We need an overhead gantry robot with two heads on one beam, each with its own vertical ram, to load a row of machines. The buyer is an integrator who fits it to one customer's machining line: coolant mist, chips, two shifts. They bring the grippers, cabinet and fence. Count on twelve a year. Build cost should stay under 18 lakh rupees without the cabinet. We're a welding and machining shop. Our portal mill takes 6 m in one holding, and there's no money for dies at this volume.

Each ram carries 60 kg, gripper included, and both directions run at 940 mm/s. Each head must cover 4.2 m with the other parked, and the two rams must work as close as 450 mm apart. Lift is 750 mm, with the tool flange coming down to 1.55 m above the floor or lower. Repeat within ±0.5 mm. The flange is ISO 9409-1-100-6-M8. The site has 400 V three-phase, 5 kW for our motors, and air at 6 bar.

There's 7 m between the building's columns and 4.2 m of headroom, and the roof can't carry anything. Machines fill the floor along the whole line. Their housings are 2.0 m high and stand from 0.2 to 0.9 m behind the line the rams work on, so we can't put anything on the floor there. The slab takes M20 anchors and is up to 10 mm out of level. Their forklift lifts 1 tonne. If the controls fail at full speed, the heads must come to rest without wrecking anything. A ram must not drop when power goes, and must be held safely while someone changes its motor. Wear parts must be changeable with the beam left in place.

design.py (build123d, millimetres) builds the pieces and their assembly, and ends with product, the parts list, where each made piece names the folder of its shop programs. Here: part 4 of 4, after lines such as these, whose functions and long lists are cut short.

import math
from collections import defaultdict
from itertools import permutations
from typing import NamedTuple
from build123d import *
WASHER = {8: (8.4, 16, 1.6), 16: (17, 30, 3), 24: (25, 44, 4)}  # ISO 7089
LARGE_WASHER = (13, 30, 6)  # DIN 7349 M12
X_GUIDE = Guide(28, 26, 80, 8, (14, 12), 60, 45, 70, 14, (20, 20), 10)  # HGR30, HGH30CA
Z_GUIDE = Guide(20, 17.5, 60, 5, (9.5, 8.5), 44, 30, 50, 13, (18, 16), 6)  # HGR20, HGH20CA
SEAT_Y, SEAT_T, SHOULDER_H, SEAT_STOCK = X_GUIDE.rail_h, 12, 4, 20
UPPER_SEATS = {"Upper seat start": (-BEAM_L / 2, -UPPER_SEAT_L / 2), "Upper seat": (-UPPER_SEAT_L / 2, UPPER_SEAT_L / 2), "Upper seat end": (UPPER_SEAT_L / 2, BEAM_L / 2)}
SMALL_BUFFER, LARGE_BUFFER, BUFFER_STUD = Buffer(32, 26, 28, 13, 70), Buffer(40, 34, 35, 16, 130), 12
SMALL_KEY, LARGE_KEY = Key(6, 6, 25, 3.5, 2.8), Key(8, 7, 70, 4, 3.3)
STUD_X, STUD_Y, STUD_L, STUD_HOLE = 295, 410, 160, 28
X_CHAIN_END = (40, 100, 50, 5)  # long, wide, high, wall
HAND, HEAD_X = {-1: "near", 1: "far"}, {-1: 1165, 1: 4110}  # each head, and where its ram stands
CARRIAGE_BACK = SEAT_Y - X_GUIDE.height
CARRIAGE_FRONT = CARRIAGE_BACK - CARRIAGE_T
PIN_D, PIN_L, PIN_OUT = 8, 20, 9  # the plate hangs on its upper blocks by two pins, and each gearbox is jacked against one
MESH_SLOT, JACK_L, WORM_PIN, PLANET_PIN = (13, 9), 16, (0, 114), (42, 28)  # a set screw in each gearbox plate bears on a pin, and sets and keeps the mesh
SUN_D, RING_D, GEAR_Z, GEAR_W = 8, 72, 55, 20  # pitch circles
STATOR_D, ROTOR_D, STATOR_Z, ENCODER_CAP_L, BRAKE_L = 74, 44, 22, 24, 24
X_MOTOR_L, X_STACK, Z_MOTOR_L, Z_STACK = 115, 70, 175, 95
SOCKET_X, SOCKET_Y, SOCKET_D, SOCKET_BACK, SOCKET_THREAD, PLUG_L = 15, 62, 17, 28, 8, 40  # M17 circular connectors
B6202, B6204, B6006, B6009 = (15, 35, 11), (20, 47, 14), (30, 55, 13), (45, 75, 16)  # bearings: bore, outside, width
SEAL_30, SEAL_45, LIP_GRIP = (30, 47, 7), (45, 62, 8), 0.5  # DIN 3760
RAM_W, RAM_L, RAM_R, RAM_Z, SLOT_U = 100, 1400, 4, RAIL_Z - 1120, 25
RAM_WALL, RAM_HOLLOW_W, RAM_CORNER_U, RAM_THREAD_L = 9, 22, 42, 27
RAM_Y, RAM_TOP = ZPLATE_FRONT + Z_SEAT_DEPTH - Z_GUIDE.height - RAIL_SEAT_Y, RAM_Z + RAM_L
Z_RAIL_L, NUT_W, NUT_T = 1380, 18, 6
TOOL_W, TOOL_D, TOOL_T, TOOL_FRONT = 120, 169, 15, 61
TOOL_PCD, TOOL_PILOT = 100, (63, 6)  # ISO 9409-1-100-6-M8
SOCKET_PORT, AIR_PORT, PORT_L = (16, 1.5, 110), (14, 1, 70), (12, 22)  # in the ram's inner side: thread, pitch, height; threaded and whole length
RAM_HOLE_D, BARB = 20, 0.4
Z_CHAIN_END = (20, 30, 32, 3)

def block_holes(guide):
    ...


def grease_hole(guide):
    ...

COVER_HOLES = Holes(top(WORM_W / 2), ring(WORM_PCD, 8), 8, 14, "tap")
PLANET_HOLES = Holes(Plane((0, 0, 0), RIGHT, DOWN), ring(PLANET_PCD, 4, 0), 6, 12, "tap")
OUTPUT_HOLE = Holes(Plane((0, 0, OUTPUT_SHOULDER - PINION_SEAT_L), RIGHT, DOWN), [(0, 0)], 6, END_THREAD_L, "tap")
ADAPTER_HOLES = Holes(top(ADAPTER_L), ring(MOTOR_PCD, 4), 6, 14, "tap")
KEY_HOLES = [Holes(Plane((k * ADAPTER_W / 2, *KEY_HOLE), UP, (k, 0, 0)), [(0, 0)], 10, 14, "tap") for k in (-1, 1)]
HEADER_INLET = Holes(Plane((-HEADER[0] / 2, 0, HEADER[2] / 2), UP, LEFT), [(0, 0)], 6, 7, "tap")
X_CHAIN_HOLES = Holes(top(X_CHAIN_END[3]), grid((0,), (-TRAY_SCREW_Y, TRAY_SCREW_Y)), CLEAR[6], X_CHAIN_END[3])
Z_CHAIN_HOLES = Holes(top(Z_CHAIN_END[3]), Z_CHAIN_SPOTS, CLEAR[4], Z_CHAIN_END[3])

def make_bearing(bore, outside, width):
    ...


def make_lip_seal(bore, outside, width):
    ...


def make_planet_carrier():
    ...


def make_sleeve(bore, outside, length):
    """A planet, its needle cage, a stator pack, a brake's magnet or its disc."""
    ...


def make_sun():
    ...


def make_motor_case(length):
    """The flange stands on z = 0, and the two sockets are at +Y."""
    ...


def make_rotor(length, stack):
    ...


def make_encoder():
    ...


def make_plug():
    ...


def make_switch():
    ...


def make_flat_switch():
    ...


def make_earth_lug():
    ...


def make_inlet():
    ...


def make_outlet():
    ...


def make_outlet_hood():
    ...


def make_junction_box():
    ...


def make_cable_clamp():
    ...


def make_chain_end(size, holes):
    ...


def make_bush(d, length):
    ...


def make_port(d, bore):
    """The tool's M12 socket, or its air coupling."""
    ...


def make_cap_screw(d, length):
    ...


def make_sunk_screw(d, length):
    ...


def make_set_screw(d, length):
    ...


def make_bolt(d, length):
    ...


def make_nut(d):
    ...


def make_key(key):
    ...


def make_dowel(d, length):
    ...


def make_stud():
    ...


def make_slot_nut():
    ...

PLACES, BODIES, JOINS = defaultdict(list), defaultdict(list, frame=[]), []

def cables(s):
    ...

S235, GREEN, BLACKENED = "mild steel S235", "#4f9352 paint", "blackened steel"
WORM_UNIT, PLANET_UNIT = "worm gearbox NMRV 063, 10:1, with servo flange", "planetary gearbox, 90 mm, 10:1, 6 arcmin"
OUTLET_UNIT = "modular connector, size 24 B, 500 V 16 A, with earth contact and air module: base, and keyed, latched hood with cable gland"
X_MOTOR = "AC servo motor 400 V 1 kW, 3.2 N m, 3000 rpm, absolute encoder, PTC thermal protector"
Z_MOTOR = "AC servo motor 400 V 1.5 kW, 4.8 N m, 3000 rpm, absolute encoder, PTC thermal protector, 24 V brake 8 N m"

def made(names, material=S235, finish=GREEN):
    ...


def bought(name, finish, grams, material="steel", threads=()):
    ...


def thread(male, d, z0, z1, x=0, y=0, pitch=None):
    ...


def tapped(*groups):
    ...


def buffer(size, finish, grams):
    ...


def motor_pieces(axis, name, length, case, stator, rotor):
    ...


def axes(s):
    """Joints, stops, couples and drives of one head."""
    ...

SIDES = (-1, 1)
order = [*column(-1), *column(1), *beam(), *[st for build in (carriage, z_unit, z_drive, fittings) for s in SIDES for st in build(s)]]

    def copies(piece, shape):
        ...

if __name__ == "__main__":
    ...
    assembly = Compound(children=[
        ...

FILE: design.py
        *copies("Planetary bearing", make_bearing(*B6006)),  # Planetary bearing
        *copies("Planetary seal", make_lip_seal(*SEAL_30)),  # Planetary seal
        *copies("Planet carrier", make_planet_carrier()),  # Planet carrier
        *copies("Planet", make_sleeve(14, (RING_D - SUN_D) / 2 - 0.4, GEAR_W)),  # Planet
        *copies("Planet needles", make_sleeve(10, 14, GEAR_W)),  # Planet needles
        *copies("Sun", make_sun()),  # Sun
        *copies("X motor case", make_motor_case(X_MOTOR_L)),  # X motor case
        *copies("X motor stator", make_sleeve(ROTOR_D + 1, STATOR_D, X_STACK)),  # X motor stator
        *copies("X motor rotor", make_rotor(X_MOTOR_L, X_STACK)),  # X motor rotor
        *copies("X motor front bearing", make_bearing(*B6204)),  # X motor front bearing
        *copies("X motor rear bearing", make_bearing(*B6202)),  # X motor rear bearing
        *copies("X motor encoder", make_encoder()),  # X motor encoder
        *copies("Z motor case", make_motor_case(Z_MOTOR_L)),  # Z motor case
        *copies("Z motor stator", make_sleeve(ROTOR_D + 1, STATOR_D, Z_STACK)),  # Z motor stator
        *copies("Z motor rotor", make_rotor(Z_MOTOR_L, Z_STACK)),  # Z motor rotor
        *copies("Z motor front bearing", make_bearing(*B6204)),  # Z motor front bearing
        *copies("Z motor rear bearing", make_bearing(*B6202)),  # Z motor rear bearing
        *copies("Z motor encoder", make_encoder()),  # Z motor encoder
        *copies("Brake magnet", make_sleeve(30, STATOR_D, BRAKE_L)),  # Brake magnet
        *copies("Brake disc", make_sleeve(19, STATOR_D - 10, 5)),  # Brake disc
        *copies("Plug", make_plug()),  # Plug
        *copies("X switch", make_flat_switch()),  # X switch
        *copies("Z switch", make_switch()),  # Z switch
        *copies("Earth lug", make_earth_lug()),  # Earth lug
        *copies("Inlet", make_inlet()),  # Inlet
        *copies("Outlet", make_outlet()),  # Outlet
        *copies("Outlet hood", make_outlet_hood()),  # Outlet hood
        *copies("Junction box", make_junction_box()),  # Junction box
        *copies("Cable clamp", make_cable_clamp()),  # Cable clamp
        *copies("X chain end", make_chain_end(X_CHAIN_END, X_CHAIN_HOLES)),  # X chain end
        *copies("Z chain end", make_chain_end(Z_CHAIN_END, Z_CHAIN_HOLES)),  # Z chain end
        *copies("Ram bush", make_bush(RAM_HOLE_D, RAM_WALL)),  # Ram bush
        *copies("Tool socket", make_port(SOCKET_PORT[0], 7)),  # Tool socket
        *copies("Air coupling", make_port(AIR_PORT[0], 6)),  # Air coupling
        *copies("Key 6x6x25", make_key(SMALL_KEY)),  # Key 6x6x25
        *copies("Key 8x7x70", make_key(LARGE_KEY)),  # Key 8x7x70
        *copies("Slot nut", make_slot_nut()),  # Slot nut
        *copies("Stud", make_stud()),  # Stud
        *copies("Stud nut", make_nut(24)),  # Stud nut
        *copies("Nut M24", make_nut(24)),  # Nut M24
        *copies("End screw", make_cap_screw(16, 35)),  # End screw
        *copies("Rack screw", make_cap_screw(6, 25)),  # Rack screw
        *copies("Screw M3x14", make_cap_screw(3, 14)),  # Screw M3x14
        *copies("Screw M4x8", make_cap_screw(4, 8)),  # Screw M4x8
        *copies("Screw M4x10", make_cap_screw(4, 10)),  # Screw M4x10
        *copies("Screw M4x12", make_cap_screw(4, 12)),  # Screw M4x12
        *copies("Screw M4x16", make_cap_screw(4, 16)),  # Screw M4x16
        *copies("Screw M5x20", make_cap_screw(5, 20)),  # Screw M5x20
        *copies("Screw M5x25", make_cap_screw(5, 25)),  # Screw M5x25
        *copies("Earth screw", make_cap_screw(6, 10)),  # Earth screw
        *copies("Screw M6x10", make_cap_screw(6, 10)),  # Screw M6x10
        *copies("Screw M6x12", make_cap_screw(6, 12)),  # Screw M6x12
        *copies("Screw M6x16", make_cap_screw(6, 16)),  # Screw M6x16
        *copies("Screw M6x20", make_cap_screw(6, 20)),  # Screw M6x20
        *copies("Screw M6x35", make_cap_screw(6, 35)),  # Screw M6x35
        *copies("Carriage screw", make_cap_screw(8, 20)),  # Carriage screw
        *copies("Screw M8x22", make_cap_screw(8, 22)),  # Screw M8x22
        *copies("Screw M8x25", make_cap_screw(8, 25)),  # Screw M8x25
        *copies("Screw M8x30", make_cap_screw(8, 30)),  # Screw M8x30
        *copies("Screw M8x35", make_cap_screw(8, 35)),  # Screw M8x35
        *copies("Screw M12x35", make_cap_screw(12, 35)),  # Screw M12x35
        *copies("Lock bolt", make_bolt(12, 60)),  # Lock bolt
        *copies("Jack screw", make_set_screw(5, JACK_L)),  # Jack screw
        *copies("Edge plug", make_set_screw(5, 6)),  # Edge plug
        *copies("Adapter plug", make_set_screw(10, 10)),  # Adapter plug
        *copies("Sunk screw M4x16", make_sunk_screw(4, 16)),  # Sunk screw M4x16
        *copies("Sunk screw M4x25", make_sunk_screw(4, 25)),  # Sunk screw M4x25
        *copies("Sunk screw M6x20", make_sunk_screw(6, 20)),  # Sunk screw M6x20
        *copies("Sunk screw M8x20", make_sunk_screw(8, 20)),  # Sunk screw M8x20
        *copies("Bolt M12x20", make_bolt(12, 20)),  # Bolt M12x20
        *copies("Bolt M16x45", make_bolt(16, 45)),  # Bolt M16x45
        *copies("Bolt M16x60", make_bolt(16, 60)),  # Bolt M16x60
        *copies("Washer M8", make_sleeve(*WASHER[8])),  # Washer M8
        *copies("Washer M16", make_sleeve(*WASHER[16])),  # Washer M16
        *copies("Washer M24", make_sleeve(*WASHER[24])),  # Washer M24
        *copies("Large washer", make_sleeve(*LARGE_WASHER)),  # Large washer
        *copies("Dowel 6x32", make_dowel(6, 32)),  # Dowel 6x32
        *copies("Dowel 8x20", make_dowel(PIN_D, PIN_L)),  # Dowel 8x20
        *copies("Dowel 10x36", make_dowel(10, 36)),  # Dowel 10x36
        *copies("Dowel 12x40", make_dowel(12, 40)),  # Dowel 12x40
    ])

    product = {
        "name": "Overhead linear gantry robot with two heads",
        "yearly": 12,
        "pieces": {
            **made(["Floor plate", "Jack lug", "Base plate", "Foot side panel", "Foot front panel", "Foot rear panel", "Neck plate", "Column shaft", "Head arm", "Knee brace",
                    "Hand cover", "Head plate", "Beam", "Beam pad", "Gap blade", "Rib", "End rib", *UPPER_SEATS, "Lower seat", "End plate", "Outrigger", "Tray", "Duct",
                    "Carriage plate near", "Carriage plate far", "Striker", "Buffer bar", "Stop post",
                    "Flange", "Standoff", "Z plate near", "Z plate far", "Drive cheek", "Switch cheek", "Gearbox bracket", "Planetary plate", "Pinion guard", "Tow arm", "Chain bracket"]),
            **made(["Bright strip"], finish="steel"),
            **made(["X flag", "Z flag", "Nut strip", "End washer"], finish="zinc steel"),
            **made(["Worm plate", "Tool plate", "Top plate"], "aluminium 6061-T6", "aluminium"),
            **made(["Ram", "Ram far"], "aluminium 6063-T6", "aluminium"),
            **made(["Pinion"], "case-hardening steel 16MnCr5", "steel"),
            **made(["Pinion shaft"], "alloy steel 42CrMo4", BLACKENED),
            "X rail": bought("profile rail HGR30 x 2000", "steel", 8940),
            "X rail start": bought("profile rail HGR30 x 545", "steel", 2440),
            "X rail end": bought("profile rail HGR30 x 1455", "steel", 6500),
            "Z rail": bought("profile rail HGR20 x 1380", "steel", 3050),
            "Rail cap": bought("rail hole cap C8", "#2f8078 plastic", 0.5, "plastic"),
            "X block": bought("ball guide block HGH30CA", "steel", 820, threads=tapped(*block_holes(X_GUIDE))),
            "X block seal": bought("ball guide block HGH30CA", "#b02a30 plastic", 30, "plastic", tapped(grease_hole(X_GUIDE))),
            "Z block": bought("ball guide block HGH20CA", "steel", 280, threads=tapped(*block_holes(Z_GUIDE))),
            "Z block seal": bought("ball guide block HGH20CA", "#b02a30 plastic", 10, "plastic", tapped(grease_hole(Z_GUIDE))),
            "Grease nipple": bought("grease nipple DIN 71412 A M6", "zinc steel", 3, threads=[thread(True, 6, 0, -5)]),
            "Angle nipple": bought("grease nipple DIN 71412 C M6", "zinc steel", 8, threads=[thread(True, 6, 0, -5)]),
            "Z rack": bought("rack module 2, 24 x 24, C45, teeth hardened, cut to 1030", BLACKENED, 4200),
            "X rack": bought("rack module 2, 24 x 24, C45, teeth hardened: a matched run of 5956 in butted sections", BLACKENED, 24250),  # six sections, drawn as one
            "Felt pinion": bought("lubricating felt pinion, module 2, on its axle", "#b08d6a plastic", 10, "felt"),
            "Felt axle": bought("lubricating felt pinion, module 2, on its axle", "steel", 75,
                                threads=[thread(True, 10, SEAT_Y - CARRIAGE_BACK, SEAT_Y - CARRIAGE_FRONT), thread(False, 6, SEAT_Y - CARRIAGE_FRONT, SEAT_Y - CARRIAGE_FRONT - 7)]),
            "Grease header": bought("grease header block, M6 inlet, outlet for 4 mm tube", "aluminium", 25, "aluminium", tapped(HEADER_INLET)),
            "Grease nozzle": bought("grease nozzle M6, for 4 mm tube", "nickel", 7, "brass", [thread(True, 6, 0, -8)]),
            "X buffer": buffer(SMALL_BUFFER, "#e8c020 plastic", 35),
            "Mid buffer": buffer(LARGE_BUFFER, "black plastic", 60),
            "Z buffer": buffer(LARGE_BUFFER, "black plastic", 60),
            "Lift buffer": buffer(LARGE_BUFFER, "black plastic", 60),
            "Worm housing": bought(WORM_UNIT, "aluminium", 2000, "aluminium"),
            "Worm cover": bought(WORM_UNIT, "aluminium", 330, "aluminium", tapped(COVER_HOLES)),
            "Oil plug": bought(WORM_UNIT, "brass", 12, "brass"),
            "Worm wheel": bought(WORM_UNIT, "bronze", 1900, "bronze"),
            "Worm": bought(WORM_UNIT, "steel", 850),
            "Wheel bearing": bought(WORM_UNIT, "steel", 240),
            "Wheel seal": bought(WORM_UNIT, "black rubber", 18, "rubber NBR"),
            "Worm tail bearing": bought(WORM_UNIT, "steel", 105),
            "Worm input bearing": bought(WORM_UNIT, "steel", 115),
            "Worm seal": bought(WORM_UNIT, "black rubber", 10, "rubber NBR"),
            "Worm adapter": bought(WORM_UNIT, "#26262e paint", 600, "aluminium", tapped(ADAPTER_HOLES, *KEY_HOLES)),
            "Planetary housing": bought(PLANET_UNIT, "#c9b291 paint", 1900, threads=tapped(PLANET_HOLES)),
            "Planetary adapter": bought(PLANET_UNIT, "#26262e paint", 600, "aluminium", tapped(ADAPTER_HOLES, *KEY_HOLES)),
            "Planetary bearing": bought(PLANET_UNIT, "steel", 115),
            "Planetary seal": bought(PLANET_UNIT, "black rubber", 10, "rubber NBR"),
            "Planet carrier": bought(PLANET_UNIT, "steel", 820, threads=tapped(OUTPUT_HOLE)),
            "Planet": bought(PLANET_UNIT, "steel", 100),
            "Planet needles": bought(PLANET_UNIT, "steel", 8),
            "Sun": bought(PLANET_UNIT, "steel", 390),
            **motor_pieces("X", X_MOTOR, X_MOTOR_L, 950, 1400, 1050),
            **motor_pieces("Z", Z_MOTOR, Z_MOTOR_L, 1250, 1900, 1400),
            "Brake magnet": bought(Z_MOTOR, "steel", 650),
            "Brake disc": bought(Z_MOTOR, "steel", 90),
            "Plug": bought("keyed M17 cable plug, 630 V 14 A", "nickel", 55, "zinc", [thread(False, SOCKET_D, 0, SOCKET_THREAD + 1, pitch=1)]),
            "X switch": bought("shielded inductive proximity switch 50 x 25 x 10, top sensing, 8 mm, 24 V PNP, normally closed", "#1d2c48 plastic", 30, "plastic"),
            "Z switch": bought("shielded inductive proximity switch 40 x 26 x 12, end sensing, 4 mm, 24 V PNP, normally closed", "#1d2c48 plastic", 30, "plastic"),
            "Earth lug": bought("ring terminal M6 for a 6 mm2 earth wire", "nickel", 3, "copper"),
            "Inlet": bought("modular bulkhead connector, size 24 B, 500 V 16 A, with earth contact and air module", "grey paint", 420, "aluminium"),
            "Outlet": bought(OUTLET_UNIT, "grey paint", 380, "aluminium"),
            "Outlet hood": bought(OUTLET_UNIT, "grey paint", 360, "aluminium"),
            "Junction box": bought("sensor junction box, 8 ways, 24 V 4 A", "black plastic", 140, "plastic"),
            "Cable clamp": bought("strain relief clamp for seven leads", "black plastic", 18, "plastic"),
            "X chain end": bought("end bracket of an energy chain 35 x 90, R75", "black plastic", 50, "plastic"),
            "Z chain end": bought("end bracket of an energy chain 18 x 24, R55", "black plastic", 8, "plastic"),
            "Ram bush": bought("snap-in cable bush 20, PA66", "black plastic", 2, "plastic"),
            "Tool socket": bought("M12 panel socket, 8 poles, 24 V 2 A, M16 x 1.5 mounting", "nickel", 25, "brass", [thread(True, SOCKET_PORT[0], 0, -PORT_L[0], pitch=SOCKET_PORT[1])]),
            "Air coupling": bought("push-in bulkhead air coupling M14 x 1, for 6 mm hose", "nickel", 20, "brass", [thread(True, AIR_PORT[0], 0, -PORT_L[0], pitch=AIR_PORT[1])]),
            "Key 6x6x25": bought("parallel key DIN 6885 A 6x6x25", "steel", 7),
            "Key 8x7x70": bought("parallel key DIN 6885 A 8x7x70", "steel", 30),
            "Slot nut": bought("slot nut M4", "zinc steel", 11, threads=[thread(False, 4, 0, -NUT_T)]),
            "Stud": {"bought": f"ROD M24x{STUD_L}", "finish": BLACKENED},
            "Stud nut": {"bought": "ISO4032 M24", "finish": GREEN},
            "Nut M24": {"bought": "ISO4032 M24", "finish": BLACKENED},
            "End screw": {"bought": "ISO4762 M16x35", "finish": "#9dbf9a paint"},
            "Carriage screw": {"bought": "ISO4762 M8x20", "finish": GREEN},
            "Large washer": bought("heavy washer DIN 7349 M12", BLACKENED, 27),
            "Earth screw": {"bought": "ISO4762 M6x10", "finish": "zinc steel"},
            "Lock bolt": {"bought": "ISO4017 M12x60", "finish": "#b02a30 paint"},
            "Jack screw": {"bought": f"ISO4026 M5x{JACK_L}", "finish": BLACKENED},
            "Edge plug": {"bought": "ISO4026 M5x6", "finish": "zinc steel"},
            "Adapter plug": {"bought": "ISO4026 M10x10", "finish": "zinc steel"},
            "Rack screw": {"bought": "ISO4762 M6x25", "finish": "zinc steel"},
            **{name: {"bought": f"{standard} {name.split()[-1]}", "finish": finish} for name in PLACES for kind, standard, finish in (
                ("Screw M", "ISO4762", BLACKENED), ("Sunk screw M", "ISO10642", "zinc steel"), ("Bolt M", "ISO4017", BLACKENED),
                ("Washer M", "ISO7089", "zinc steel"), ("Dowel ", "ISO2338", "steel")) if name.startswith(kind)},
            "Screw M8x22": {"bought": "ISO4762 M8x22", "finish": "zinc steel"},
            "Dowel 6x32": {"bought": "ISO2338 6x32", "finish": BLACKENED}},
        "bodies": dict(BODIES),
        "joins": JOINS,  # the screws of rails, racks and heads also take thread locker, and the earth screws a toothed washer
        **{key: axes(-1)[key] + axes(1)[key] for key in ("joints", "stops", "couples", "drives")},
        "tools": [{"on": f"Tool plate-{n}", "at": [HEAD_X[s], RAM_Y, RAM_Z - TOOL_T], "payload_kg": 60} for n, s in enumerate(SIDES, 1)],
        "carries": [{"on": [f"Tool plate-{n}"], "newtons": 600} for n in (1, 2)],
        #   Earth, 6 mm2                         lead 0 from the inlet's earth contact to the carriage's earth screw, and a link to the column's
        #   X drive, 400 V, 2.5 A, 7.5 A peak    lead 1 (4 x 1.5, with earth) to the X motor's power plug
        #   X drive's encoder input, 5 V, 0.2 A  lead 2 to the X motor's encoder plug
        #   Z drive, 400 V, 3.5 A, 7 A peak      lead 3 (4 x 1.5 + 2 x 0.75) to the Z motor's power plug; its pair takes the brake output, 24 V, 0.7 A
        #   Z drive's encoder input, 5 V, 0.2 A  lead 4 to the Z motor's encoder plug
        #   24 V supply, 4 A, and field I/O      lead 5 (18 cores) to the junction box; three-core leads go on to the home and limit switches
        #                                        of X and Z and to the switch between the carriages, and eight cores to the tool socket
        #   Air, 6 bar                           lead 6, a hose, to the coupling at the ram's foot
        # Each lead is in two lengths. One stays in the column, from the inlet to the outlet on the arm, and is drawn in by the hand hole.
        # The other, the wear part, plugs into that outlet, lies in the open duct, and is clamped at both ends of the energy chain.
        # Each drive and the 24 V supply has its own breaker there; the motors' PTCs report through the encoder leads.
        # The gantry works inside the site's fence, whose gate is in the stop circuit.
        # The stop buttons are on the cabinet and its pendant: two channels ramp the drives down, drop the Z brakes and take the torque off.
        "cables": cables(-1) + cables(1),
        "order": order,
        "show": [{"move": {"Z1": 700, "Z2": 700}, "seconds": 1.3},
                 {"move": {"X1": 1100, "X2": 1000}, "seconds": 1.8},
                 {"move": {"Z1": 60, "Z2": 150}, "seconds": 1.3},
                 {"move": {"Z1": 500, "Z2": 800}, "seconds": 1.3},
                 {"move": {"X1": 0, "X2": 0, "Z1": 60, "Z2": 60}, "seconds": 1.8},
                 {"move": {"Z1": 0, "Z2": 0}, "seconds": 0.4}],
        "stands": False,
        "mounted": ["Floor plate-1", "Floor plate-2"],
        "spec": {"grams": 1920000,
                 "volts": 400, "watts": 5000,
                 "mates": [[f"Tool plate-{n}", f"PCD {TOOL_PCD}"] for n in (1, 2)],
                 "flows": [{"of": "air", "bar": 6, "in": [x - s * (RAM_W / 2 - PORT_L[0]), RAM_Y, RAM_Z + AIR_PORT[2]], "out": [x - s * RAM_W / 2, RAM_Y, RAM_Z + AIR_PORT[2]], "bore": 4}
                           for s, x in HEAD_X.items()]},
    }
